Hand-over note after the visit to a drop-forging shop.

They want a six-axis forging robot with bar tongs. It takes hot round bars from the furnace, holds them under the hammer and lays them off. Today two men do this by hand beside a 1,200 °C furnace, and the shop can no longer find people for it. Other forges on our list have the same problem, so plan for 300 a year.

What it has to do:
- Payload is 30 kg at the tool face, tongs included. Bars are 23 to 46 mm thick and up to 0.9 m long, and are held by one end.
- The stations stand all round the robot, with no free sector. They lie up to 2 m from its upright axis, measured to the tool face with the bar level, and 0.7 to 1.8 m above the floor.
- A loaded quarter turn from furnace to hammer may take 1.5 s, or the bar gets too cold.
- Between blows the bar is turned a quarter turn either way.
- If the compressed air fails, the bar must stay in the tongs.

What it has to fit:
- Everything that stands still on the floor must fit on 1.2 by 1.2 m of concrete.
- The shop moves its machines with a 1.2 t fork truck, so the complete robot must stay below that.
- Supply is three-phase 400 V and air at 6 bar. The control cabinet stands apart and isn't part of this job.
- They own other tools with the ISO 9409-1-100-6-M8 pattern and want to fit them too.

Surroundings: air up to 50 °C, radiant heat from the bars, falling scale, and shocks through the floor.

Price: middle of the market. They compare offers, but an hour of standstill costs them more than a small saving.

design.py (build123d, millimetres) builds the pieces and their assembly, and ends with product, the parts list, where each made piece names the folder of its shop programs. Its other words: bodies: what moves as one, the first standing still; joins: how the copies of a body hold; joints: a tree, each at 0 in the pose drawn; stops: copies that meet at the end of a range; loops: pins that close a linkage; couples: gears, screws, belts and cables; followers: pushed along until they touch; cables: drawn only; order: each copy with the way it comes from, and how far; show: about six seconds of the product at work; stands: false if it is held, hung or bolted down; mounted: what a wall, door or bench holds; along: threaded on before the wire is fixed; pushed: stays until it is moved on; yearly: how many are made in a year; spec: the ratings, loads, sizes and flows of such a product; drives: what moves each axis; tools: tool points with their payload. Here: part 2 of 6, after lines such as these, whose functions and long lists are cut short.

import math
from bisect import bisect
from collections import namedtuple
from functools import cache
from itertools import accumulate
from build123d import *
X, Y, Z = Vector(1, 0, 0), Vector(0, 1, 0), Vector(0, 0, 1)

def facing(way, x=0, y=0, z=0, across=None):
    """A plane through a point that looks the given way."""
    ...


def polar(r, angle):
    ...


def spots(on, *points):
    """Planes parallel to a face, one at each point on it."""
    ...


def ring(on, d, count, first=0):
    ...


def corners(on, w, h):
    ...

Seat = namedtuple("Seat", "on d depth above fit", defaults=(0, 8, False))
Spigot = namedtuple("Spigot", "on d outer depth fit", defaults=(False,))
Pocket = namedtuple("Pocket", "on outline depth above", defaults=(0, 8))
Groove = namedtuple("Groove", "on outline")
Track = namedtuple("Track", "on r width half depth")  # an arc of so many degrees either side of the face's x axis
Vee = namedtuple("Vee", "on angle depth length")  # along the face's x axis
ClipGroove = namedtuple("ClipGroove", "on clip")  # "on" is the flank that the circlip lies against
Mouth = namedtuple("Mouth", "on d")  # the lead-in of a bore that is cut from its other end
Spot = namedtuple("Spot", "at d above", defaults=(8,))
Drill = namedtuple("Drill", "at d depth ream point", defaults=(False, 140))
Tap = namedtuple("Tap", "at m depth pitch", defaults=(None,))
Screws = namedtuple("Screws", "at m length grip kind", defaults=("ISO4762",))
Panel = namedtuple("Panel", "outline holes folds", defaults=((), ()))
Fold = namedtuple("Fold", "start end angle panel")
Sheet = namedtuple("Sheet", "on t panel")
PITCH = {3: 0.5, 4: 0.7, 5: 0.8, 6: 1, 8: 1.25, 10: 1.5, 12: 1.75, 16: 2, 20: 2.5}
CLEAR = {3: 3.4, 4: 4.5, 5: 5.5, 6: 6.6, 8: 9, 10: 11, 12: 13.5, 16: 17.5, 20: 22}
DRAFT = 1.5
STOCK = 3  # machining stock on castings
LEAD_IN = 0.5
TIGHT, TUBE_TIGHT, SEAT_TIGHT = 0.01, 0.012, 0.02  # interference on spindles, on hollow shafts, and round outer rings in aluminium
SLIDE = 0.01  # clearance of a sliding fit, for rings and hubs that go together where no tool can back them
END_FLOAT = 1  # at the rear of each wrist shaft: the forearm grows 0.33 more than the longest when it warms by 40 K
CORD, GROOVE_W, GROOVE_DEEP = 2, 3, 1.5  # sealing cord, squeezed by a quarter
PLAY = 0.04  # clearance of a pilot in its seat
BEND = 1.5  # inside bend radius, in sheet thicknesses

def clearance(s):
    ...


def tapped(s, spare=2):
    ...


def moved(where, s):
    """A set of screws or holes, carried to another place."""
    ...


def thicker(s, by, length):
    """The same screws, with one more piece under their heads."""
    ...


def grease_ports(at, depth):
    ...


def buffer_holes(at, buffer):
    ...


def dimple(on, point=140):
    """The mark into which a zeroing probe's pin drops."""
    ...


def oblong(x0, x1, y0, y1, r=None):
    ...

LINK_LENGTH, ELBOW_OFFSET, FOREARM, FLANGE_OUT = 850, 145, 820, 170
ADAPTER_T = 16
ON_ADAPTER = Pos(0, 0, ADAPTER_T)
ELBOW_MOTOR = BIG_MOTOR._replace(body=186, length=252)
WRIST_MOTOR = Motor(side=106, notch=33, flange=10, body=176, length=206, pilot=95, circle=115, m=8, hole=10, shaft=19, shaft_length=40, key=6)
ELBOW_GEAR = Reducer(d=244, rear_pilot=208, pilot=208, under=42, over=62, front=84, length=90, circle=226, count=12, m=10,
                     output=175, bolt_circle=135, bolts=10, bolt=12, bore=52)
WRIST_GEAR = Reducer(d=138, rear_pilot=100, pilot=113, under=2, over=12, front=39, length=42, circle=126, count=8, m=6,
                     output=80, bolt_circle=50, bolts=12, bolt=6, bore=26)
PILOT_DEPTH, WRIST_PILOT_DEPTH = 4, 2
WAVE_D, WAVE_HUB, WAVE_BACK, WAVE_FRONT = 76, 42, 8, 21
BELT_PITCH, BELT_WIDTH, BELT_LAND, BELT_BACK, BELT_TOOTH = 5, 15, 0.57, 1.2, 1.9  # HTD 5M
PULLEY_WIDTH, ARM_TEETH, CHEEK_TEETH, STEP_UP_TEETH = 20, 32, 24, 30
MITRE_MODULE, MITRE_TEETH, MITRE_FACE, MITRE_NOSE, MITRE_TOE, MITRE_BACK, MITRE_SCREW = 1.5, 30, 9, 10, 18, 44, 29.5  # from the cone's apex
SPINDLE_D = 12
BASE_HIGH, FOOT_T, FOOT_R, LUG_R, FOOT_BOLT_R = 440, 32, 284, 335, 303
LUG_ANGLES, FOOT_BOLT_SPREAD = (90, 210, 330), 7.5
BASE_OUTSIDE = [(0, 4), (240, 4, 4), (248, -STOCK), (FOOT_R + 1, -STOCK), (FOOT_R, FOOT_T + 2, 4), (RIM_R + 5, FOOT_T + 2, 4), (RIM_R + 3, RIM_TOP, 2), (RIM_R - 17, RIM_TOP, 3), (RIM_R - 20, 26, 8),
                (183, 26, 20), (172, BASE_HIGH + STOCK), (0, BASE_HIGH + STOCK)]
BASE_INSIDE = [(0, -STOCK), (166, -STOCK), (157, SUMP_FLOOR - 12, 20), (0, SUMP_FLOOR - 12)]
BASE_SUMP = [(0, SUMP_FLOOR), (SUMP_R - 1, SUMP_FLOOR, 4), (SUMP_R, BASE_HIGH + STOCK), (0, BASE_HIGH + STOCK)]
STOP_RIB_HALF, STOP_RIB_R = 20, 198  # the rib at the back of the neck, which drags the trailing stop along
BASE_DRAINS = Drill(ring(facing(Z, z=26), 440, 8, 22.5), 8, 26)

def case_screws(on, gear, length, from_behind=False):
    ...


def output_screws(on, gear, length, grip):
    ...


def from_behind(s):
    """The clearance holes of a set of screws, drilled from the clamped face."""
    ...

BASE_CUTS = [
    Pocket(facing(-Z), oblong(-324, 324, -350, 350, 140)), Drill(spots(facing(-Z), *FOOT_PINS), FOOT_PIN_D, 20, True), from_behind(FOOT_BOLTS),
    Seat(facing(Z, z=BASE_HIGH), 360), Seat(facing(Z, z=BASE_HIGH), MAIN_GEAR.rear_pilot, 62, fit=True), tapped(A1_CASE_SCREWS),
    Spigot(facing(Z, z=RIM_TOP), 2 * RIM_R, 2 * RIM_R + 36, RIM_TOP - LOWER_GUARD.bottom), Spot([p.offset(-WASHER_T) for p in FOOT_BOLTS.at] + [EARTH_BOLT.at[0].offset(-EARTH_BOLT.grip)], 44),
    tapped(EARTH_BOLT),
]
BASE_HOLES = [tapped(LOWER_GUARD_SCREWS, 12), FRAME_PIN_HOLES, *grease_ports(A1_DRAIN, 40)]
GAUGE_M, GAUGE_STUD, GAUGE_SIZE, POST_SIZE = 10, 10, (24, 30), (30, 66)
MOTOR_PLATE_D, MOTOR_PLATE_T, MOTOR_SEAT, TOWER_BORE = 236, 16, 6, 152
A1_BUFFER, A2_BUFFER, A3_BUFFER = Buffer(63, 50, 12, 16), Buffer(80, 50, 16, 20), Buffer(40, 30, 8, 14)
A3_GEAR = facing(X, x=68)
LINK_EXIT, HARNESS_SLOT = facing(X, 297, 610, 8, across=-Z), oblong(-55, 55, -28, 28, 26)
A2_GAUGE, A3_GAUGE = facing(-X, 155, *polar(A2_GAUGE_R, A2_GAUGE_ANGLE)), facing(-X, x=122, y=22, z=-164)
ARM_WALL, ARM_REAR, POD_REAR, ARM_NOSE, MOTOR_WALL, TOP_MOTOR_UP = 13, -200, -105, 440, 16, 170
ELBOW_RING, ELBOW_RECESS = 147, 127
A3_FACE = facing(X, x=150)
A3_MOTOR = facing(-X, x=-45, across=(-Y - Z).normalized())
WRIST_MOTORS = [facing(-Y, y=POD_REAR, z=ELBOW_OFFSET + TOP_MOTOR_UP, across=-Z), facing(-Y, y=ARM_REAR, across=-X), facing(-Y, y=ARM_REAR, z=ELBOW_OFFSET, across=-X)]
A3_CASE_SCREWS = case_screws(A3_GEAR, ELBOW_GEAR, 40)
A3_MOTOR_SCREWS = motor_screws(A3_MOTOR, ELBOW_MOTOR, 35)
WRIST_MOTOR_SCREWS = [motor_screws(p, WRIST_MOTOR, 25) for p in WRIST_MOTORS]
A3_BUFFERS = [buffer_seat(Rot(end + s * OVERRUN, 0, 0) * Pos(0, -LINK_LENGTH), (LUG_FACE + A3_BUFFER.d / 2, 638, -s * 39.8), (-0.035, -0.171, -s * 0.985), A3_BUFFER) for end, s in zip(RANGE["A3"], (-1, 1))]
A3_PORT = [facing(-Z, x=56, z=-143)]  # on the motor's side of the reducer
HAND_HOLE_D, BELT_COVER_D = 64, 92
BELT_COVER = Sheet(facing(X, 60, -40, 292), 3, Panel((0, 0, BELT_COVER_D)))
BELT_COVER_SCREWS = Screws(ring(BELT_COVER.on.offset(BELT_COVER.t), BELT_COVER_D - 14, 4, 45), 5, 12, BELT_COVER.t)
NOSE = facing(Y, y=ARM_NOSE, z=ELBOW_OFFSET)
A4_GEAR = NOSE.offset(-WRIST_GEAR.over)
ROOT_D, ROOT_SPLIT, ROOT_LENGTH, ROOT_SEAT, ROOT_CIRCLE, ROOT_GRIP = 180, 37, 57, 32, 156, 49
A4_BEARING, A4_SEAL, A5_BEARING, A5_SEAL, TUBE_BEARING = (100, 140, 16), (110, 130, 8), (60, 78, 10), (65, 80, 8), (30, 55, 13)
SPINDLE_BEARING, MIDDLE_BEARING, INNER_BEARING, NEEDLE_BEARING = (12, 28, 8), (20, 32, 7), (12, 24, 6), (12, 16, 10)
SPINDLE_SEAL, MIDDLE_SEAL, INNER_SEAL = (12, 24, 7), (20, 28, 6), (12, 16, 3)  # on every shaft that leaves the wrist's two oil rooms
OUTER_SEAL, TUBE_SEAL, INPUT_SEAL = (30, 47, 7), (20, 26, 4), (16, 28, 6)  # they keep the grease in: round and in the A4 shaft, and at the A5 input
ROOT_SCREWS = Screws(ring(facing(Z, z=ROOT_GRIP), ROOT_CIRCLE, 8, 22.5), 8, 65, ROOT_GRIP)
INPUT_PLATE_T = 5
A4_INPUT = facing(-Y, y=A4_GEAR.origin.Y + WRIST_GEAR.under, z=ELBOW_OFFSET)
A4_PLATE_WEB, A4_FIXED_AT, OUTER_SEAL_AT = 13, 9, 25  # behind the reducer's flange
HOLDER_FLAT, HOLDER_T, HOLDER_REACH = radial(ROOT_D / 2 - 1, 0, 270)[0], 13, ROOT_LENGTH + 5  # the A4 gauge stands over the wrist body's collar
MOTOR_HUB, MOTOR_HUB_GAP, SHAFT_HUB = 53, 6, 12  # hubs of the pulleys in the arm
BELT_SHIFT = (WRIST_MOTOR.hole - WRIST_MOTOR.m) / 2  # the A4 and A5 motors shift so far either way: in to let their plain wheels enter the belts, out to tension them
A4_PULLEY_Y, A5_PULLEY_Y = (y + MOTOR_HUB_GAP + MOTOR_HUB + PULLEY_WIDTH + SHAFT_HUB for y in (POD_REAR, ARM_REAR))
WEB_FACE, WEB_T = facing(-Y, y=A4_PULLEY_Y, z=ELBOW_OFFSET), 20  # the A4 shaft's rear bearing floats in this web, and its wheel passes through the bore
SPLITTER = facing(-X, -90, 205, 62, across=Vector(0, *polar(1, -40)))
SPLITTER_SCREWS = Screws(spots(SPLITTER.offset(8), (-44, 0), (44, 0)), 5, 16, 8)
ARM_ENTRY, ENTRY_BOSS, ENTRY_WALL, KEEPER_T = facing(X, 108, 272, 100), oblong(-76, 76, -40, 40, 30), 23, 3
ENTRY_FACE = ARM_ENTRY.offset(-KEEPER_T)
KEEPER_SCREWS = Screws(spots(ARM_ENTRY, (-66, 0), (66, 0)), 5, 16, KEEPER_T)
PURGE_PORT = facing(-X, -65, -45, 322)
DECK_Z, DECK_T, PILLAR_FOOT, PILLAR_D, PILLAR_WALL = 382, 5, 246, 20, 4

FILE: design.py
DECK_BOSSES, PILLARS = [(0, -70), (0, 5)], [(0, 230)]
DECK_SCREWS = Screws(spots(facing(Z, z=DECK_Z + DECK_T), *DECK_BOSSES), 10, 20, DECK_T)
PILLAR_SCREWS = Screws(spots(facing(Z, z=DECK_Z + DECK_T), *PILLARS), 10, 160, DECK_Z + DECK_T - PILLAR_FOOT)
ARM_PORTS = Tap([facing(X if x > 0 else -X, x, y, z) for *walls, y, z in ((-66, 70, -165, 72), (-90, 90, 370, ELBOW_OFFSET), (-62, 62, 15, 280)) for x in walls], 8, 22)
ARM_CUTS = [
    Seat(A3_FACE, 2 * ELBOW_RING + 60), Seat(A3_FACE, ELBOW_GEAR.d + 4, A3_FACE.origin.X - A3_GEAR.origin.X - ELBOW_GEAR.under),
    Seat(A3_GEAR.offset(ELBOW_GEAR.under), ELBOW_GEAR.rear_pilot, ELBOW_GEAR.under + 2, 1, True), tapped(A3_CASE_SCREWS),
    Pocket(ENTRY_FACE, oblong(-78, 78, -42, 42, 33)), Pocket(ENTRY_FACE, HARNESS_SLOT, ENTRY_WALL + 2), tapped(KEEPER_SCREWS),
    Seat(BELT_COVER.on, BELT_COVER_D + 2), Seat(BELT_COVER.on, HAND_HOLE_D, ARM_WALL + 3), tapped(BELT_COVER_SCREWS, 12),
    Seat(A3_MOTOR, 248), Seat(A3_MOTOR, ELBOW_MOTOR.pilot, MOTOR_SEAT, fit=True), tapped(A3_MOTOR_SCREWS),
    Pocket(SPLITTER, oblong(-68, 68, -42, 42, 26)), Spot([SPLITTER.offset(-28)], 44, 36), tapped(SPLITTER_SCREWS), Spot([PURGE_PORT], 50), Tap([PURGE_PORT], 12, 22),
    Spot([A3_GAUGE], 26), Drill([A3_GAUGE], 8.5, 32), Tap([A3_GAUGE], GAUGE_M, GAUGE_STUD + 2),
    Pocket(facing(-Y, y=ARM_REAR), oblong(-80, 80, -80, 225, 26)), Pocket(facing(-Y, y=POD_REAR), oblong(-90, 90, 252, 400, 26)),
    *(Seat(p, WRIST_MOTOR.pilot + 2 * shift, MOTOR_WALL + 1, fit=True) for p, shift in zip(WRIST_MOTORS, (BELT_SHIFT, BELT_SHIFT, 0))), *(tapped(s, 4) for s in WRIST_MOTOR_SCREWS),
    Drill([WEB_FACE.offset(STOCK)], TUBE_BEARING[1] + SLIDE, WEB_T + 2 * STOCK, True),
    Seat(NOSE, ROOT_D + 10), Seat(NOSE, WRIST_GEAR.d, 28, fit=True), tapped(ROOT_SCREWS._replace(at=[Plane(NOSE.location * p.location) for p in ROOT_SCREWS.at])),
    Spot(spots(facing(Z, z=DECK_Z), *DECK_BOSSES) + spots(facing(Z, z=PILLAR_FOOT), *PILLARS), 44), tapped(DECK_SCREWS, 12), tapped(PILLAR_SCREWS, 10),
]
ARM_HOLES = [buffer_holes(A3_BUFFERS, A3_BUFFER), *grease_ports(A3_PORT, 62)]

# Valve deck, heat shield and lamp
DECK_LEFT, DECK_RIGHT, DECK_REAR, DECK_FRONT = -148, 68, -148, 250
DECK_LIP = Panel(oblong(0, DECK_FRONT - DECK_REAR, 0, 30))
DECK = Sheet(facing(Z, z=DECK_Z), DECK_T, Panel(oblong(DECK_LEFT, DECK_RIGHT, DECK_REAR, DECK_FRONT), [oblong(-126, -78, 30, 110, 20)], [
    Fold((DECK_LEFT, DECK_REAR), (DECK_LEFT, DECK_FRONT), 90, DECK_LIP), Fold((DECK_RIGHT, DECK_FRONT), (DECK_RIGHT, DECK_REAR), 90, DECK_LIP)]))
# Bulkhead unions with a socket for 8 mm hose at each end. Their nuts hold them in the deck's left lip, and the shield is notched to drop over them.
AIR_PORTS = [facing(-X, DECK_LEFT - DECK_T * (1 + BEND), y, DECK_Z + 24, Z) for y in (-106, 92, -66, 60)]
AIR_M, AIR_PITCH, AIR_FLATS, AIR_NUT, AIR_OUT, AIR_IN, AIR_THREAD, AIR_SOCKET, AIR_NOTCH = 16, 1, 19, 2.5, 18, 24, 20, 18.5, 24
SHIELD_T, SHIELD_TOP, SHIELD_SIDE, SHIELD_NOSE, SHIELD_SLOPE, SHIELD_TAPER = 2, 568, 186, 300, 46, 18
SHIELD_LEFT, SHIELD_RIGHT = DECK_LEFT - DECK_T * (1 + BEND) + SHIELD_T * BEND, DECK_RIGHT + DECK_T * (1 + BEND) - SHIELD_T * BEND
SHIELD_W, SHIELD_L = SHIELD_RIGHT - SHIELD_LEFT - 6, DECK_FRONT - DECK_REAR
NOSE_RUN, NOSE_DROP = polar(SHIELD_NOSE, SHIELD_SLOPE)
NOSE_IN, NOSE_FACET = NOSE_RUN * math.tan(math.radians(SHIELD_TAPER)), NOSE_RUN / math.cos(math.radians(SHIELD_TAPER))
FACET = [(0, 0), (SHIELD_SIDE - 4, 0), (NOSE_DROP + 2, NOSE_FACET), (NOSE_DROP - 4, NOSE_FACET)]
SHIELD_NOTCHES = [oblong(u - AIR_NOTCH / 2, u + AIR_NOTCH / 2, v - AIR_NOTCH / 2, SHIELD_SIDE + AIR_NOTCH, 10) for p in AIR_PORTS for u, v in [(p.origin.Y - DECK_REAR, SHIELD_TOP - SHIELD_T * BEND - p.origin.Z)]]
SHIELD = Sheet(facing(Z, z=SHIELD_TOP), SHIELD_T, Panel(
    [(SHIELD_LEFT, DECK_REAR), (SHIELD_LEFT + 3, DECK_REAR - 3), (SHIELD_RIGHT - 3, DECK_REAR - 3), (SHIELD_RIGHT, DECK_REAR),
     (SHIELD_RIGHT, DECK_FRONT), (SHIELD_RIGHT - 3, DECK_FRONT + 3), (SHIELD_LEFT + 3, DECK_FRONT + 3), (SHIELD_LEFT, DECK_FRONT)], folds=[
        Fold((SHIELD_LEFT + 3, DECK_FRONT + 3), (SHIELD_RIGHT - 3, DECK_FRONT + 3), -SHIELD_SLOPE, Panel([(0, 0), (SHIELD_W, 0), (SHIELD_W - NOSE_IN, SHIELD_NOSE), (NOSE_IN, SHIELD_NOSE)])),
        Fold((SHIELD_RIGHT - 3, DECK_REAR - 3), (SHIELD_LEFT + 3, DECK_REAR - 3), -90, Panel([(0, 0), (SHIELD_W, 0), (SHIELD_W + 5, 5), (SHIELD_W + 5, 168), (-5, 168), (-5, 5)])),
        Fold((SHIELD_LEFT, DECK_REAR), (SHIELD_LEFT, DECK_FRONT), -90, Panel(oblong(0, SHIELD_L, 0, SHIELD_SIDE), SHIELD_NOTCHES, [
            Fold((SHIELD_L, SHIELD_SIDE), (SHIELD_L, 4), -SHIELD_TAPER, Panel([(SHIELD_SIDE - 4 - u, v) for u, v in FACET], [(8, 110, 10)]))])),
        Fold((SHIELD_RIGHT, DECK_FRONT), (SHIELD_RIGHT, DECK_REAR), -90, Panel(oblong(0, SHIELD_L, 0, SHIELD_SIDE), folds=[
            Fold((0, 4), (0, SHIELD_SIDE), -SHIELD_TAPER, Panel(FACET))]))]))
SHIELD_SCREWS = Screws([facing(s * X, x + s * SHIELD_T * (1 + BEND), y, DECK_Z + 24) for s, x in ((-1, SHIELD_LEFT), (1, SHIELD_RIGHT)) for y in (-132, 210)], 5, 8, SHIELD_T)
LAMP_X, LAMP_STRIP, LAMP_REACH, LAMP_RISE, LAMP_T = -92, 44, -304, 33, 5
LAMP_BRACKET = Sheet(facing(Z, x=LAMP_X, z=DECK_Z + DECK_T), LAMP_T, Panel(oblong(-LAMP_STRIP / 2, LAMP_STRIP / 2, LAMP_REACH, -106), folds=[
    Fold((LAMP_STRIP / 2, LAMP_REACH), (-LAMP_STRIP / 2, LAMP_REACH), 90, Panel(oblong(0, LAMP_STRIP, 0, LAMP_RISE), folds=[
        Fold((0, LAMP_RISE), (LAMP_STRIP, LAMP_RISE), -90, Panel([(0, 0), (LAMP_STRIP, 0), (LAMP_STRIP, 48, 8), (0, 48, 8)], [(LAMP_STRIP / 2, 26, 20.5)]))]))]))
LAMP_STEP = LAMP_T * (1 + 2 * BEND)
LAMP_FACE = facing(Z, LAMP_X, LAMP_REACH - LAMP_STEP - 26, DECK_Z + DECK_T + LAMP_RISE + LAMP_STEP + LAMP_T)
LAMP_SCREWS = Screws(spots(LAMP_BRACKET.on.offset(LAMP_T), (0, -138), (0, -116)), 5, 10, LAMP_T)
VALVE_FACE = facing(Z, -20, 150, DECK_Z + DECK_T)
REGULATOR_FACE, SWITCH_FACE = facing(-Z, -72, 206, DECK_Z, across=Y), facing(-Z, -112, -62, DECK_Z, across=Y)
SWITCH_GLAND, SWITCH_GLAND_OUT = facing(-X, -27, -14, 34), 18
SUPPLY_SWITCH_FACE = facing(Z, 40, -30, DECK_Z + DECK_T, across=Y)
DECK_UNIT_SCREWS = [Screws(spots(p.offset(5), (-34, 0), (34, 0)), 5, 10, 5) for p in (VALVE_FACE, REGULATOR_FACE, SWITCH_FACE, SUPPLY_SWITCH_FACE)]
HOSE_ASIDE, HOSE_UP, HOSES = 28, 35, {-9: 8, 0: 6, 9: 8}  # places and diameters of the tongs' lines in their clamps
# Under the shield these lines lie in a bight round the sprung slider of a retraction unit. It pays out 350, of which 120 degrees of A4 take 180,
# and draws them back through a ring at the deck's front edge
RETRACTOR, RETRACTOR_W, RETRACTOR_L, RETRACTOR_HIGH, RETRACTOR_FLOOR, RETRACTOR_WALL = facing(Z, -90, 0, 475), 112, 282, 42, 9, 3
BIGHT_R, BIGHT_Y, BIGHT_UP, PAY_OUT = 45, -85, 24, 350
POST_D, POST_WALL, POST_HIGH = 12, 2.5, RETRACTOR.origin.Z - DECK_Z - DECK_T
RETRACTOR_SCREWS = Screws([facing(-Z, x, y, DECK_Z) for x, y in ((-132, -130), (-48, -130), (-95, 128))], 6, 100, DECK_T + POST_HIGH)
RETRACTOR_INSERTS = Tap([p.offset(-RETRACTOR_SCREWS.grip) for p in RETRACTOR_SCREWS.at], RETRACTOR_SCREWS.m, RETRACTOR_FLOOR)
GUIDE_FACE, GUIDE_UP, GUIDE_BORE, GUIDE_RING, GUIDE_FOOT = facing(Z, -58, 228, DECK_Z + DECK_T), 65, 44, 12, 5.5
DECK_HOSE_SCREWS = Screws(spots(GUIDE_FACE.offset(GUIDE_FOOT), (-38, 0), (38, 0)), 5, 10, GUIDE_FOOT)

# ---------------------------------------------------------------- in-line wrist, about the wrist centre

WRIST_BACK = A4_GEAR.origin.Y + WRIST_GEAR.length - FOREARM
WRIST_COLLAR, CROTCH = ARM_NOSE + ROOT_LENGTH + 1 - FOREARM, -125
WRIST_ROWS = [
    (WRIST_COLLAR - STOCK, -88, 88, -88, 88, 0, 2),
    (-295, -85, 85, -90, 90, 0, 2.3),
    (-250, -78, 78, -92, 92, 0, 3.4),
    (-190, -73, 73, -92, 92, 0, 4.6),
    (CROTCH + STOCK, -64, 64, -90, 90, 0, 5),
]
BELT_SLACK = 1.5  # off the centre distances of the 610 and 520 belts; eccentric rollers take it up
A5_CROSS, A6_CROSS = BELT_SLACK - 245, BELT_SLACK - 192.5
FORK_GAP, CHEEK_FLOOR, CHEEK_OUT, CHEEK_FRONT_R, CHEEK_REAR_R, CHEEK_RIM = 65, 78, 98, 83, 60, 12
WRIST_COVER_T, WRIST_COVER_POCKET, WRIST_COVER_ROUND = 20, 16, 6
COVER_DISH, COVER_RING, COVER_SUNK, COVER_CENTRE = 76, (84, 97), 1.5, facing(Z, x=A5_CROSS, z=WRIST_COVER_T)
CARTRIDGE_D, CARTRIDGE_FLANGE, CARTRIDGE_END, CARTRIDGE_CIRCLE, CARTRIDGE_BORE = 65, 92, 86, 79, 24
CHEEK_HUB = 6
SPINDLE_END = CARTRIDGE_END + CHEEK_HUB + PULLEY_WIDTH
CARTRIDGES = [facing(-X, y=A5_CROSS, across=Z), facing(X, y=A6_CROSS, across=Z), facing(X, across=Z)]
A6_CARTRIDGE = facing(Y)
CARTRIDGE_SCREWS = Screws(ring(facing(Z, z=CARTRIDGE_END), CARTRIDGE_CIRCLE, 4, 45), 5, 16, CARTRIDGE_END - CHEEK_FLOOR)
CARTRIDGE_CUTS = [clearance(CARTRIDGE_SCREWS)]
A5_GEAR = facing(X, x=-82)
A6_GEAR = facing(Y, y=108)
# A screw draws the A6 wave generator against the end of its spindle, and takes its thrust
WAVE_FACE = A6_GEAR.origin.Y + WAVE_FRONT
WAVE_SCREW = Screws([facing(Z, z=WAVE_FACE)], 4, 25, WAVE_FACE - SPINDLE_END)
# A steel ring under the heads of the A4 and A5 output screws spreads their 14 kN each on the casting, to under 90 MPa; each joint then holds 630 N m by friction
RING_D, RING_BORE, RING_T = 63, 30, 3
A4_OUTPUT_SEATS, A5_OUTPUT_SEATS = output_screws(facing(Y, y=WRIST_BACK - WRIST_GEAR.length), WRIST_GEAR, 0, 40), output_screws(A5_GEAR, WRIST_GEAR, 0, 7)
A4_OUTPUT_SCREWS, A5_OUTPUT_SCREWS = thicker(A4_OUTPUT_SEATS, RING_T, 55), thicker(A5_OUTPUT_SEATS, RING_T, 20)
A4_RING_SEAT, A5_RING_SEAT = facing(Y, y=A4_OUTPUT_SEATS.at[0].origin.Y), facing(X, x=A5_OUTPUT_SEATS.at[0].origin.X)
# The A5 wave generator runs in two bearings. One takes its thrust, between a lip and a circlip in a plate under the case screws; the other floats in the reducer's output
INPUT_BEARING_AT, INPUT_SEAL_AT, PILOT_BEARING_AT = 0.5 - A5_GEAR.origin.X, 1 - A5_GEAR.origin.X - WAVE_BACK, 23
INPUT_HUB = CARTRIDGE_END + CHEEK_HUB - INPUT_BEARING_AT - SPINDLE_BEARING[2]
A5_CASE_SCREWS, A6_CASE_RING = thicker(case_screws(A5_GEAR, WRIST_GEAR, 0, True), INPUT_PLATE_T, 25), case_screws(A6_GEAR, WRIST_GEAR, 20)
INPUT_PLATE_CUTS = [clearance(moved(facing(-X).location.inverse(), A5_CASE_SCREWS))]
# The A5 gauge stands on a lug of the right cheek, the A6 gauge on a bracket under two of the case screws
A5_GAUGE, A6_GAUGE, A6_BRACKET_FACE, A6_BRACKET_FOOT = facing(X, FORK_GAP + 12, 98), facing(X, x=78, z=37), A6_GEAR.offset(WRIST_GEAR.over), 5
A6_CASE_SCREWS, A6_BRACKET_SCREWS = A6_CASE_RING._replace(at=A6_CASE_RING.at[1:-1]), thicker(A6_CASE_RING._replace(at=A6_CASE_RING.at[:: WRIST_GEAR.count - 1]), A6_BRACKET_FOOT, 25)
# One buffer in the crotch of the fork stops A5 both ways: the nose of the swing housing meets its cone one degree past the range
A5_BUFFER, A5_BUFFER_PLATE = [(0, 0), (35, 0), (35, 40.5, 3), (23, 47.8, 3), (0, 47.8)], 80
A5_BUFFER_SCREWS = Screws(corners(facing(Y, y=CROTCH + 5), 66, 66), 6, 16, 5)
# The A6 shaft is located by a bearing just ahead of its gear, in a carrier that is pressed into the crotch under the buffer's plate
CROTCH_BORE, CARRIER_D, CARRIER_T, A6_FIXED_AT, CARRIER_CAP = facing(-Y, y=CROTCH), 72, 9, 25, (32, 7)
PLUG_M, PLUG_PITCH, PLUG_THREAD = 18, 1.5, 12  # DIN 908
OIL_PLUGS = [facing(-Z, 30, -275, -70), facing(-Z, 16, -222, -70)]
SWING_PLUG = facing(Z, z=68)  # it fills the swing housing's oil room, and drains it with A4 turned over
SWING_HALF, SWING_R, SWING_NOSE_R, SWING_BORE, SWING_FLAT = 62, 72, 69, 70, FORK_GAP - 1.5
A5_BOSS = 5  # the left cheek is thicker under the reducer's screws


def cheek(inset=0):
    """The outline of a cheek: two circles (x, y, diameter) and their tangents."""
    return (A5_CROSS, 0, 2 * (CHEEK_REAR_R - inset)), (0, 0, 2 * (CHEEK_FRONT_R - inset))


CHEEK_SCREW_IN = 5.5
CHEEK_POINTS = [*(polar(CHEEK_FRONT_R - CHEEK_SCREW_IN, a) for a in (-90, -30, 30, 90)),
                *((A5_CROSS + u, v) for u, v in (polar(CHEEK_REAR_R - CHEEK_SCREW_IN, a) for a in (100, 180, 260))),
                *((A5_CROSS / 2, s * ((CHEEK_FRONT_R + CHEEK_REAR_R) / 2 - CHEEK_SCREW_IN)) for s in (-1, 1))]
CHEEKS = [facing(s * X, x=s * CHEEK_OUT) for s in (-1, 1)]
CHEEK_SCREWS = Screws(spots(facing(Z, z=8), *CHEEK_POINTS), 4, 16, 8)


def pitch_radius(teeth):
    return teeth * BELT_PITCH / 2 / math.pi


# Each roller stands at half its throw, where it takes up a belt of nominal length; turned on its post it takes one 2 shorter or 3 longer
IDLER_D, IDLER_Y, IDLER_THROW, IDLER_GRIP, IDLER_HIGH = 32, -135, 8, 26, (17.5, 24.4)
IDLER_SCREWS = Screws([facing(s * X, s * (CHEEK_FLOOR + IDLER_GRIP), IDLER_Y, z) for s, z in zip((-1, 1), IDLER_HIGH)], 5, 35, IDLER_GRIP)
COVER_CLAMP, HOSE_CLAMP_SCREWS = facing(Z, -90, -66, WRIST_COVER_T, Y), Screws(spots(facing(Z, z=10), (0, -9), (0, 9)), 5, 20, 10)
COVER_HOSE_SCREWS = moved(COVER_CLAMP.location, HOSE_CLAMP_SCREWS)
COVER_GROOVE = Groove(facing(-Z), cheek(10))
WRIST_COVER_CUTS = [COVER_GROOVE, Pocket(facing(-Z), cheek(CHEEK_RIM + 2), WRIST_COVER_POCKET), Seat(COVER_CENTRE, COVER_DISH, COVER_SUNK), Spigot(COVER_CENTRE, *COVER_RING, COVER_SUNK),
                    Spot(CHEEK_SCREWS.at, 8, WRIST_COVER_T)]
HUB_DISC_T, HUB_D, WRIST_BORE = 10, A4_BEARING[0] - 2 * SLIDE, 28
WRIST_HUB = facing(-Y, y=WRIST_BACK + HUB_DISC_T)
A4_DIMPLE = dimple(facing(Z, y=ARM_NOSE + HOLDER_REACH - FOREARM, z=87.5), 118)
WRIST_CUTS = [
    Seat(WRIST_HUB, A4_BEARING[0] + 20), Spigot(WRIST_HUB, HUB_D, 210, WRIST_COLLAR - WRIST_HUB.origin.Y, True),
    Drill([WRIST_HUB], WRIST_BORE, 36, True), Seat(WRIST_HUB, MIDDLE_BEARING[1] - SEAT_TIGHT, MIDDLE_BEARING[2], 1, True), from_behind(A4_OUTPUT_SEATS),
    *(cut for p in CHEEKS for cut in (Pocket(p, cheek(-8)), Pocket(p, cheek(CHEEK_RIM), CHEEK_OUT - CHEEK_FLOOR), tapped(moved(p.location, CHEEK_SCREWS)))),
    *(cut for p in CARTRIDGES for cut in (Seat(p.offset(CHEEK_FLOOR), CARTRIDGE_D, 30, 1, True), tapped(moved(p.location, CARTRIDGE_SCREWS), 7))),
    Seat(facing(-X, x=-CHEEK_FLOOR), WRIST_GEAR.d + 2, CHEEK_FLOOR + A5_GEAR.origin.X + WRIST_GEAR.over, 1),
    Seat(facing(-X, x=A5_GEAR.origin.X + WRIST_GEAR.over), WRIST_GEAR.pilot, 12, 1, True), tapped(A5_CASE_SCREWS, 3), *(tapped(IDLER_SCREWS._replace(at=[p])) for p in IDLER_SCREWS.at),
    Pocket(facing(Y, y=CROTCH), oblong(-46, 46, -92, 92, 26)), tapped(A5_BUFFER_SCREWS), Drill([facing(Y, y=CROTCH)], CARRIER_D, CARRIER_T, True),
    Seat(A4_RING_SEAT, RING_D + 1), Mouth(A4_RING_SEAT, WRIST_BORE),
    Spot(OIL_PLUGS, 26, 16), Tap(OIL_PLUGS, PLUG_M, 24, PLUG_PITCH), Spot([A5_GAUGE], 26, 26), Tap([A5_GAUGE], GAUGE_M, 15),
]
SWING_LEFT, SWING_RIGHT, SWING_END = facing(-X, x=A5_BOSS - SWING_HALF), facing(X, x=SWING_HALF), A6_GEAR.offset(WRIST_GEAR.under)
SWING_JOINT = facing(-X, x=A5_GEAR.origin.X + WRIST_GEAR.length - WRIST_PILOT_DEPTH)
SWING_CUTS = [
    Seat(SWING_LEFT, 2 * SWING_R + 6, above=STOCK + 12), Seat(SWING_JOINT, WRIST_GEAR.pilot + 3, above=24), Seat(SWING_JOINT, WRIST_GEAR.output, WRIST_PILOT_DEPTH, 1, True), from_behind(A5_OUTPUT_SCREWS),
    Seat(SWING_RIGHT, 2 * SWING_R + 6), Seat(SWING_RIGHT, SWING_BORE, SWING_HALF - A5_OUTPUT_SCREWS.at[0].origin.X), Seat(A5_RING_SEAT, RING_D + 1), Seat(SWING_RIGHT, A5_SEAL[1], A5_SEAL[2], fit=True),
    Drill([SWING_RIGHT.offset(-A5_SEAL[2])], A5_BEARING[1] - SEAT_TIGHT, A5_BEARING[2], True),
    Seat(SWING_END, 2 * SWING_NOSE_R + 12), Seat(SWING_END, WRIST_GEAR.rear_pilot, SWING_END.origin.Y - CHEEK_FLOOR, fit=True),
    Seat(A6_CARTRIDGE.offset(CHEEK_FLOOR), CARTRIDGE_D, 36, 1, True), tapped(moved(A6_CARTRIDGE.location, CARTRIDGE_SCREWS)), tapped(A6_CASE_RING),
    dimple(facing(X, SWING_FLAT, A5_GAUGE.origin.Y)), Spot([SWING_PLUG], 26), Tap([SWING_PLUG], PLUG_M, 16, PLUG_PITCH),
]

# The A5 shaft runs right through its gear, and holds the A6 shaft's needle cup and seal in its own bore, so no oil gets round them
INNER_SEAL_AT, NEEDLE_SEAT = MITRE_NOSE + NEEDLE_BEARING[2], NEEDLE_BEARING[2] + INNER_SEAL[2] + 1
# Nested drive shafts: diameter, wall, rear end and front end along the arm. Each is located at its front end by a bearing and circlips, and floats at the rear
A4_FIXED_Y, A5_FIXED_Y, A6_FIXED_Y = A4_INPUT.origin.Y - A4_FIXED_AT - TUBE_BEARING[2], FOREARM + WRIST_HUB.origin.Y, FOREARM + CROTCH - A6_FIXED_AT - SPINDLE_BEARING[2]
A5_APEX, A6_APEX = FOREARM + A5_CROSS, FOREARM + A6_CROSS
# One more bearing carries the A5 shaft just behind its gear. It floats in a carrier that is piloted in the wrist body, and whose flange is the ring under the A4 output screws
A5_SUPPORT_Y, A5_CARRIER_D = A5_APEX - MITRE_BACK - MIDDLE_BEARING[2], 38
A4_HUB_Y, A4_HUB_LENGTH, GEAR_SHIM = A4_FIXED_Y + TUBE_BEARING[2], 22, (SPINDLE_D, 18, 1)  # the shim ring (DIN 988) is chosen to set the A6 gear's mesh
A4_SHAFT = (30, 3, A4_PULLEY_Y - SHAFT_HUB - PULLEY_WIDTH + 9, A4_GEAR.origin.Y + WAVE_FRONT)
A5_SHAFT = (20, 3, A5_PULLEY_Y - SHAFT_HUB - PULLEY_WIDTH + 9, A5_APEX - MITRE_NOSE)
A6_SHAFT = (SPINDLE_D, 0, ARM_REAR + WRIST_MOTOR.shaft_length + END_FLOAT, A6_FIXED_Y + SPINDLE_BEARING[2] + 4)
# Each is relieved between its journals (from, to, oversize). Press fits are made on the bench; the other journals slide into the wrist.
JOURNALS = {
    A4_SHAFT: [(A4_SHAFT[2], A4_PULLEY_Y + TUBE_BEARING[2], TUBE_TIGHT), (A4_INPUT.origin.Y - OUTER_SEAL_AT - OUTER_SEAL[2], A4_SHAFT[3], TUBE_TIGHT)],
    A5_SHAFT: [(A5_SHAFT[2], A5_PULLEY_Y, TUBE_TIGHT), (A4_SHAFT[2] - 9, A4_SHAFT[2] - 9 + MIDDLE_BEARING[2], TUBE_TIGHT), (ARM_NOSE, A5_SHAFT[3], -SLIDE)],
    A6_SHAFT: [(A6_SHAFT[2], A5_SHAFT[2] - 9 + INNER_BEARING[2], TIGHT), (A5_SHAFT[3] - NEEDLE_SEAT - 4, A6_SHAFT[3], -SLIDE / 2)],  # h5 under the needles
}
SHAFT_RELIEF = 0.3
COUPLING_D, COUPLING_LENGTH, COUPLING_GAP, COUPLING_SCREW = 36, 44, 14, 36  # fast on the A6 shaft, and free to slide on the motor's key
# Sleeves on the middle shaft: the front one is ground to set the mitre gear's mesh and bears its thrust, the rear one is the shoulder of the rear bearing
SPACER_D, SPACER_WALL = 23, 1.4
FRONT_SPACER = A5_SUPPORT_Y - A5_FIXED_Y - MIDDLE_BEARING[2]
REAR_SPACER = A4_PULLEY_Y - SHAFT_HUB - PULLEY_WIDTH - A5_PULLEY_Y

# Tool flange to ISO 9409-1-100-6-M8
FLANGE_D, FLANGE_T, FLANGE_BORE, FLANGE_BORE_DEEP, FLANGE_CIRCLE, FLANGE_PIN = 125, 20, 63, 12, 100, 8
FLANGE_CAP = (24, 7)  # it shuts the grease in at A6
A6_OUTPUT_SCREWS = output_screws(facing(Z, z=-FLANGE_T - WRIST_GEAR.length), WRIST_GEAR, 20, FLANGE_T - FLANGE_BORE_DEEP)
TOOL_SCREWS = Screws(ring(facing(Z, z=7), FLANGE_CIRCLE, 6), 8, 20, 7)
PIN_AT = (0, FLANGE_CIRCLE / 2)
FLANGE_CUTS = [clearance(A6_OUTPUT_SCREWS), tapped(TOOL_SCREWS, 12), Drill(spots(facing(Z), PIN_AT), FLANGE_PIN, 10, True)]
A6_DIMPLE = dimple(facing(-X, x=-FLANGE_D / 2, z=A6_BRACKET_FACE.origin.Y + A6_GAUGE.origin.Z - FLANGE_OUT), 118)

# ---------------------------------------------------------------- tongs: the cylinder pushes two rollers along slanted slots in the jaws

TONG_HALF, TONG_REAR, TONG_FRONT, TONG_HIGH, TONG_WALL, TONG_BACK, TONG_FLOOR, TONG_SPIGOT = 72, -74, 92, 70.2, 16, 16, 22, 5
JAW_Z, JAW_T, JAW_PIVOT, PIVOT_D, DRIVE_PIN, DRIVE_PIN_D, SLOT_ANGLE, SLOT_HALF = 50, 20, (30, 70), 12, (22, -6), 10, 12, 24
ROLLER_D = 14

# A vee on each jaw takes the end of a bar of 23 to 46, which lies parallel to the flange's axis.
# At 6 bar each jaw presses with 1200 N on a bar of 46 (11.7 kg at most) and 680 N on one of 23 (2.9 kg); the vees are cut into ribs that bite.
# Their two pads span 200 of the bar and keep it seated up to 240 N m (200 at 5 bar). Held level the heaviest bar asks 40, and up to 195 in an emergency stop.
VEE_AT, VEE_ANGLE, VEE_LIP, VEE_HALF, VEE_BACK, VEE_SLOT, JAW_TIP = (-3.5, 180), 120, -8, 17.5, 22, 5, 16
VEE_REAR, VEE_LENGTH, VEE_PAD, VEE_GAPS, VEE_GAP = -40, 200, 46, (14.5, 31.5), 9
VEE_SEAT, VEE_FACE = VEE_AT[0] + VEE_BACK - VEE_SLOT, facing(-X, x=VEE_LIP, z=VEE_REAR + VEE_LENGTH / 2)
VEE_SCREWS = Screws(spots(facing(X, VEE_SEAT + JAW_TIP, VEE_AT[1]), (-8, 0), (8, 0)), 8, 25, JAW_TIP)
VEE_CUTS = [Pocket(VEE_FACE, oblong(-32, 32, VEE_PAD - VEE_LENGTH / 2, VEE_LENGTH / 2 - VEE_PAD, 10), 1 - VEE_LIP), Vee(facing(-X, *VEE_FACE.origin, Z), VEE_ANGLE, -VEE_LIP, VEE_LENGTH),
            *(Pocket(p, ((-24, 0, VEE_GAP), (24, 0, VEE_GAP)), 1 - VEE_LIP) for p in spots(VEE_FACE, *((0, s * (VEE_LENGTH / 2 - z)) for s in (-1, 1) for z in VEE_GAPS))),
            Pocket(facing(X, x=VEE_BACK), oblong(-32, 32, -JAW_T / 2 - 0.05, JAW_T / 2 + 0.05, 9), VEE_SLOT), tapped(moved(Pos(-VEE_AT[0], -VEE_AT[1]), VEE_SCREWS))]
JAW_END = VEE_AT[1] + VEE_HALF
JAW = [(-16, -114, 8), (12, -114, 8), (16, 0), (VEE_SEAT + JAW_TIP, 150, 60), (VEE_SEAT + JAW_TIP, JAW_END, 3), (VEE_SEAT, JAW_END, 2), (VEE_SEAT, 158, 20),
       (-10, 50, 60), (-24, -10, 30), (-25, -62, 20)]
JAW_SLOT = Plane((DRIVE_PIN[0] - JAW_PIVOT[0], DRIVE_PIN[1] - JAW_PIVOT[1], JAW_T / 2), (*polar(1, 90 + SLOT_ANGLE), 0), Z)
JAW_CUTS = [Pocket(JAW_SLOT, tuple((s * SLOT_HALF, 0, ROLLER_D + 0.2) for s in (-1, 1)), JAW_T + 0.5), Drill([facing(Z, z=JAW_T / 2)], PIVOT_D + 0.1, JAW_T + 1, True)]
CYLINDER_BORE, CYLINDER_SIDE, CYLINDER_LENGTH, CYLINDER_HOLES, STROKE, STROKE_OUT = 63, 75.5, 89, 56.5, 40, 18  # ISO 21287
# A check valve screwed into the closing port keeps the grip if the supply fails or a hose burns through; only pressure in the opening line, from a tee in the other port, releases it.
CYLINDER_PORTS = [facing(Y, y=CYLINDER_SIDE / 2, z=z, across=way) for z, way in ((10, Z), (CYLINDER_LENGTH - 10, -Z))]
PORT_D, PORT_PITCH, PORT_STUD, FITTING_HIGH, PILOT_PORT = 9.7, 0.907, 6, 30, (18, 0, 14)  # G1/8
ROD_D, ROD_OUT, ROD_M, ROD_PITCH, ROD_STUD, ROD_NUT = 16, 8, 12, 1.25, 22, 6  # ISO 21287
CYLINDER_FACE = facing(-Y, y=TONG_REAR, z=35, across=-Z)
CYLINDER_SCREWS = Screws(corners(CYLINDER_FACE.offset(CYLINDER_LENGTH), CYLINDER_HOLES, CYLINDER_HOLES), 6, 100, CYLINDER_LENGTH)
YOKE_HALF, YOKE_REAR = TONG_HALF - TONG_WALL - 0.1, facing(-Y, y=-39, z=CYLINDER_FACE.origin.Z)
YOKE_PLAN = [(-YOKE_HALF, YOKE_REAR.origin.Y, 11), (YOKE_HALF, YOKE_REAR.origin.Y, 11), (YOKE_HALF, 20, 3), (-YOKE_HALF, 20, 3)]
YOKE_CUTS = [Drill(spots(facing(Z, z=JAW_Z - 0.2), DRIVE_PIN, (-DRIVE_PIN[0], DRIVE_PIN[1])), DRIVE_PIN_D - 0.02, 29, True), Tap([YOKE_REAR], ROD_M, ROD_STUD - 4, ROD_PITCH)]
TONG_PLAN = oblong(-TONG_HALF, TONG_HALF, TONG_REAR, TONG_FRONT, 6)
TONG_COVER = Sheet(facing(Z, z=TONG_HIGH), 8, Panel(TONG_PLAN, [(s * JAW_PIVOT[0], JAW_PIVOT[1], PIVOT_D + 0.4) for s in (-1, 1)]))
TONG_COVER_SCREWS = Screws(corners(facing(Z, y=(TONG_REAR + TONG_FRONT) / 2, z=TONG_HIGH + TONG_COVER.t), 2 * TONG_HALF - TONG_WALL, 146), 5, 16, TONG_COVER.t)
# The tongs are built on the bench, and four screws from outside hold them on an adapter plate, which stays on the flange.
MOUNT_SCREWS = Screws(corners(facing(Z, z=TONG_HIGH + TONG_COVER.t), 2 * TONG_HALF - TONG_WALL, 90), 8, 90, TONG_HIGH + TONG_COVER.t)
TONG_COVER_HOLES = [clearance(TONG_COVER_SCREWS), Drill(MOUNT_SCREWS.at, CLEAR[MOUNT_SCREWS.m], TONG_COVER.t + 1)]
TONG_PILOT = Spigot(facing(-Z, z=-TONG_SPIGOT), FLANGE_BORE - PLAY, 248, TONG_SPIGOT, True)
ADAPTER_CUTS = [Seat(facing(Z, z=ADAPTER_T), FLANGE_BORE, TONG_SPIGOT + 1, fit=True), Spot(TOOL_SCREWS.at, 14, 10), clearance(TOOL_SCREWS), tapped(moved(ON_ADAPTER, MOUNT_SCREWS), 7),
                Drill([facing(Z, *PIN_AT, ADAPTER_T)], FLANGE_PIN - 0.02, ADAPTER_T + 1, True), TONG_PILOT._replace(outer=204)]
# Scale leaves the yoke's well by a channel between the pivots and by holes in both side walls.
SCALE_HOLES = Drill([facing(s * X, s * TONG_HALF, y, TONG_FLOOR + 11) for s in (-1, 1) for y in (-26, 0, 26)], 20, TONG_WALL + 1)
TONG_CUTS = [
    Pocket(facing(Z, z=TONG_HIGH), oblong(TONG_WALL - TONG_HALF, TONG_HALF - TONG_WALL, TONG_REAR + TONG_BACK, TONG_FRONT + 14, 10), TONG_HIGH - JAW_Z + 0.1),
    Pocket(facing(Z, z=JAW_Z - 0.1), oblong(TONG_WALL - TONG_HALF, TONG_HALF - TONG_WALL, TONG_REAR + TONG_BACK, 54, 10), JAW_Z - 0.1 - TONG_FLOOR, 1),
    Pocket(facing(Z, z=JAW_Z - 0.1), oblong(-14, 14, 40, TONG_FRONT + 14, 10), JAW_Z - 0.1 - TONG_FLOOR, 1),
    clearance(thicker(MOUNT_SCREWS, -TONG_COVER.t, 0)), tapped(TONG_COVER_SCREWS), Drill(spots(facing(Z, z=JAW_Z - 0.1), JAW_PIVOT, (-JAW_PIVOT[0], JAW_PIVOT[1])), PIVOT_D - 0.02, 26, True),
    TONG_PILOT, Drill([facing(-Z, *PIN_AT)], FLANGE_PIN + 0.02, 12, True),
    Seat(TONG_PILOT.on, FLANGE_BORE - 12, TONG_SPIGOT + 15), *(Pocket(facing(-Z, x=x), oblong(-11, 11, -52, 52, 10), 15, 1) for x in (-45, 45)),
    Drill([CYLINDER_FACE], 24, TONG_BACK + 2), tapped(CYLINDER_SCREWS, 4),
]


# ---------------------------------------------------------------- sculpted bodies


def section(y, z0, z1, x0, x1, crest, fullness, mid):
    """The outline across Y. It is highest on the parting at x = mid, and widest at z = crest; both halves lean in from the parting."""
    edges = []
    for side, (upper, lower) in ((x1 - mid, fullness[:2]), (x0 - mid, fullness[2:])):
        lean = min(math.tan(math.radians(DRAFT)) * abs(side), 0.15 * (z1 - z0))
        fine = []
        for k in range(401):
            t, power, high = k * math.pi / 400, upper if k < 200 else lower, z1 - crest if k < 200 else crest - z0
            out = math.sin(t) ** (2 / power) if 0 < k < 400 else 0
            fine.append(Vector(mid + side * out, y, crest + (high - lean * out) * math.copysign(abs(math.cos(t)) ** (2 / power), math.cos(t))))
        run = [0, *accumulate((b - a).length for a, b in zip(fine, fine[1:]))]
        spots = [(bisect(run, s := run[-1] * k / 16) - 1, s) for k in range(1, 16)]
        points = [fine[0], *(fine[i] + (fine[i + 1] - fine[i]) * ((s - run[i]) / (run[i + 1] - run[i])) for i, s in spots), fine[-1]]
        ways = [Vector(way * side, 0, -lean).normalized() * (run[-1] / 16) for way in (1, -1)]
        edges.append(Edge.make_spline(points, ways, parameters=list(range(17)), scale=False))
    return Wire(edges)


def even(rows):
    """Rows at even steps, on curves that pass through the given ones and never overshoot them."""
    steps = [math.hypot(b[0] - a[0], max(abs(v - u) for u, v in zip(a[1:5], b[1:5]))) for a, b in zip(rows, rows[1:])]
    rates = [[(v - u) / h for u, v in zip(a, b)] for a, b, h in zip(rows, rows[1:], steps)]
    slopes = [rates[0], *([2 * p * q / (p + q) if p * q > 0 else 0 for p, q in zip(a, b)] for a, b in zip(rates, rates[1:])), rates[-1]]
    out, count = [], min(max(round(sum(steps) / 25), 12), 44)
    for i in range(count):
        s, k = i * sum(steps) / (count - 1), 0
        while k < len(steps) - 1 and s > steps[k]:
            s, k = s - steps[k], k + 1
        t, h = s / steps[k], steps[k]
        out.append([(1 + 2 * t) * (1 - t) ** 2 * a + t * (1 - t) ** 2 * h * p + t * t * (3 - 2 * t) * b + t * t * (t - 1) * h * q
                    for a, b, p, q in zip(rows[k], rows[k + 1], slopes[k], slopes[k + 1])])
    return out


def barrel(row, way, mid):
    """Rows that close a body beyond this row, as if the row were turned about X."""
    y, z0, z1, x0, x1, crest, *fullness = row
    out = []
    for f in (0.97, 0.9, 0.8, 0.65, 0.5, 0.35, 0.2, 0.1):
        far = math.sqrt(1 - f * f)
        right, left = ((1 - far**n) ** (1 / n) for n in fullness[::2])
        out.append((y + way * far * (z1 - z0) / 2, crest + (z0 - crest) * f, crest + (z1 - crest) * f, mid + (x0 - mid) * left, mid + (x1 - mid) * right, crest,
                    *(n + (2.8 - n) * far**3 for n in fullness)))
    return out[::way]


def sculpt(rows, mid=0, wall=0, barrels=(False, False)):
    """A smooth solid along Y through rows (y, z0, z1, x0, x1, crest, fullness); with a wall, the room inside it."""
    rows = [(*r[:6], *(r[6] if isinstance(r[6], tuple) else (r[6],) * 4)) for r in rows]
    near = [(rows[max(k - 1, 0)], rows[min(k + 1, len(rows) - 1)]) for k in range(len(rows))]
    rows = [(r[0], *(r[i] + wall * math.hypot(1, (b[i] - a[i]) / (b[0] - a[0])) * (1 if i % 2 else -1) for i in range(1, 5)), *r[5:]) for r, (a, b) in zip(rows, near)]
    rows = (barrel(rows[0], -1, mid) if barrels[0] else []) + rows + (barrel(rows[-1], 1, mid) if barrels[1] else [])
    return Solid.make_loft([section(*r[:6], r[6:], mid) for r in even(rows)])


def shape(outline):
    """A flat face: a circle (x, y, d), two circles with their tangents, or a list of corners (x, y) or (x, y, rounding)."""
    with BuildSketch(mode=Mode.PRIVATE) as flat:
        if isinstance(outline, list):
            turn = sum(a[0] * b[1] - a[1] * b[0] for a, b in zip(outline, [*outline[1:], outline[0]]))
            Polygon(*[c[:2] for c in outline][:: 1 if turn > 0 else -1], align=None)
            for x, y, *rounding in outline:
                if rounding:
                    fillet(flat.vertices().sort_by_distance((x, y, 0))[0], rounding[0])
        elif len(outline) == 3:
            with Locations(outline[:2]):
                Circle(outline[2] / 2)
        else:
            (x0, y, d0), (x1, _, d1) = outline
            angle = math.degrees(math.acos((d0 - d1) / 2 / (x1 - x0)))
            (u0, v0), (u1, v1) = polar(d0 / 2, angle), polar(d1 / 2, angle)
            with BuildLine():
                Line((x0 + u0, y - v0), (x1 + u1, y - v1))
                ThreePointArc((x1 + u1, y - v1), (x1 + d1 / 2, y), (x1 + u1, y + v1))
                Line((x1 + u1, y + v1), (x0 + u0, y + v0))
                ThreePointArc((x0 + u0, y + v0), (x0 - d0 / 2, y), (x0 + u0, y - v0))
            make_face()
    return flat.sketch.face()


def turned(outline, on=Plane.XY):
    """A body turned about the plane's normal, from corners (radius, height)."""
    return on * Solid.revolve(Plane.XZ * shape(outline), 360, Axis.Z)


def prism(outline, on, length, taper=0):
    """An outline drawn out along the plane's normal."""
    if taper:
        return Solid.extrude_taper(on * shape(outline), on.z_dir * length, taper)
    return Solid.extrude(on * shape(outline), on.z_dir * length)


def rod(on, d, start, end):
    return Solid.make_cylinder(d / 2, end - start, on.offset(start))


def arc_bar(on, inner, outer, half, start, end):
    """A piece of a ring, so many degrees either side of the plane's x axis."""
    return on * (Rot(0, 0, -half) * Solid.revolve(Plane.XZ * shape(oblong(inner, outer, start, end)), 2 * half, Axis.Z))


def blended(body, other, r):
    """Two bodies as one, with a fillet where they meet."""
    both = body.fuse(other).solid()
    return both.fillet(r, new_edges(body, other, combined=both))


def boss(on, d, depth):
    """A round cast boss with its draft, and stock on its face."""
    return turned([(0, -depth), (d / 2 + depth * math.tan(math.radians(2 * DRAFT)), -depth), (d / 2, STOCK, 2), (0, STOCK)], on)


# ---------------------------------------------------------------- machined features and sheet metal


def tap_drill(cut):
    """Diameter and depth of the hole that is drilled for a thread."""
    pitch = cut.pitch or PITCH[cut.m]
    return round(cut.m - pitch + 0.01, 1), cut.depth + 3 * pitch


def drilled(d, depth, point=140):
    return [(d / 2, -depth), (0, -depth - d / 2 / math.tan(math.radians(point / 2)))]


def removed(cut):
    """The metal that one machined feature takes away."""
    if isinstance(cut, Seat):
        r = cut.d / 2
        mouth = [(r + LEAD_IN, cut.above), (r + LEAD_IN, 0), (r, -LEAD_IN)] if cut.fit else [(r, cut.above)]
        return [turned([(0, cut.above), *mouth, (r, -cut.depth), (0, -cut.depth)], cut.on)]
    if isinstance(cut, Spigot):
        r, over = cut.d / 2, STOCK + 1
        tip = [(r - LEAD_IN, over), (r - LEAD_IN, 0), (r, -LEAD_IN)] if cut.fit else [(r, over)]
        return [turned([*tip, (r, -cut.depth), (cut.outer / 2, -cut.depth), (cut.outer / 2, over)], cut.on)]
    if isinstance(cut, Pocket):
        return [prism(cut.outline, cut.on.offset(-cut.depth), cut.depth + cut.above)]
    if isinstance(cut, Groove):
        way = shape(cut.outline).outer_wire()
        return [Solid.extrude(cut.on.offset(1) * Face(way.offset_2d(GROOVE_W / 2), [way.offset_2d(-GROOVE_W / 2)]), cut.on.z_dir * (-1 - GROOVE_DEEP))]
    if isinstance(cut, Track):
        return [arc_bar(cut.on, cut.r - cut.width / 2, cut.r + cut.width / 2, cut.half, -cut.depth, STOCK + 1)]
    if isinstance(cut, Vee):
        half = (cut.depth + 1) * math.tan(math.radians(cut.angle / 2))
        return [cut.on * prism([(-half, 1), (0, -cut.depth), (half, 1)], facing(X, x=-cut.length / 2), cut.length)]
    if isinstance(cut, ClipGroove):
        return [turned(oblong(cut.clip.groove / 2, cut.clip.d - cut.clip.groove / 2, 0, cut.clip.slot), cut.on)]
    if isinstance(cut, Mouth):
        return [turned([(0, 0), (cut.d / 2 + LEAD_IN, 0), (cut.d / 2 - LEAD_IN, -2 * LEAD_IN), (0, -2 * LEAD_IN)], cut.on)]
    if isinstance(cut, Spot):
        return [rod(p, cut.d, 0, cut.above) for p in cut.at]
    if isinstance(cut, Drill):
        if cut.d > 25:  # bored, with a flat floor
            return [rod(p, cut.d, -cut.depth, 1) for p in cut.at]
        return [turned([(0, 1), (cut.d / 2, 1), *drilled(cut.d, cut.depth, cut.point)], p) for p in cut.at]
    core, depth = tap_drill(cut)
    return [turned([(0, 1), (cut.m / 2, 1), (cut.m / 2, -cut.depth), (core / 2, -cut.depth), *drilled(core, depth)], p) for p in cut.at]


def machine(cuts):
    """Cuts machined features from the part that is being built."""
    for cut in cuts:
        add(removed(cut), mode=Mode.SUBTRACT, clean=False)


def panel_face(panel):
    with BuildSketch(mode=Mode.PRIVATE) as flat:
        add(shape(panel.outline))
        for hole in panel.holes:
            add(shape(hole), mode=Mode.SUBTRACT)
    return flat.sketch.faces().sort_by(SortBy.AREA)[-1]


def fold_line(fold):
    """A frame on a fold's edge: x along it, y pointing off the panel."""
    (x0, y0), (x1, y1) = fold.start, fold.end
    return Pos(x0, y0) * Rot(0, 0, math.degrees(math.atan2(y1 - y0, x1 - x0)))


def leaves(panel, t, where):
    """The flat panels and the bends of a folded sheet."""
    out = [where * Solid.extrude(panel_face(panel), (0, 0, t))]
    for fold in panel.folds:
        edge, h = where * fold_line(fold), t * (1 + BEND) if fold.angle > 0 else -t * BEND
        cut_edge = Plane.XZ * shape(oblong(0, math.dist(fold.start, fold.end), 0, t))
        out.append(edge * Solid.revolve(cut_edge, abs(fold.angle), Axis((0, 0, h), X * fold.angle)))
        out += leaves(fold.panel, t, edge * Pos(0, 0, h) * Rot(fold.angle, 0, 0) * Pos(0, 0, -h))
    return out


def folded(sheet, cuts=()):
    with BuildPart() as part:
        add(leaves(sheet.panel, sheet.t, sheet.on.location))
        machine(cuts)
    return part.part


# ---------------------------------------------------------------- castings: each is its outer body less its cored rooms, then machined


def casting(outside, rooms):
    with BuildPart() as raw:
        add(outside)
        for room in rooms:
            add(room, mode=Mode.SUBTRACT, clean=False)
    return raw.part


@cache
def base_outside():
    with BuildPart() as frame:
        add(turned(BASE_OUTSIDE))
        for a in LUG_ANGLES:
            lug = [polar(262, a - 36), (*polar(LUG_R, a - 14), 60), (*polar(LUG_R + 2, a), 200), (*polar(LUG_R, a + 14), 60), polar(262, a + 36), polar(262, a + 12), polar(262, a - 12)]
            add(prism(lug, facing(Z, z=-STOCK), FOOT_T + STOCK, 2))
        spread = (BASE_HIGH - 20) * math.tan(math.radians(1))
        add(prism(oblong(-STOP_RIB_HALF - spread, STOP_RIB_HALF + spread, -STOP_RIB_R - spread, -140, 10), facing(Z, z=20), BASE_HIGH + STOCK - 20, 1))
    return frame.part


def base_rooms():
    return [turned(BASE_INSIDE), turned(BASE_SUMP)]


def make_base_frame():
    with BuildPart() as frame:
        add(casting(base_outside(), base_rooms()))
        machine([BASE_DRAINS, *BASE_CUTS, *BASE_HOLES])
    return frame.part
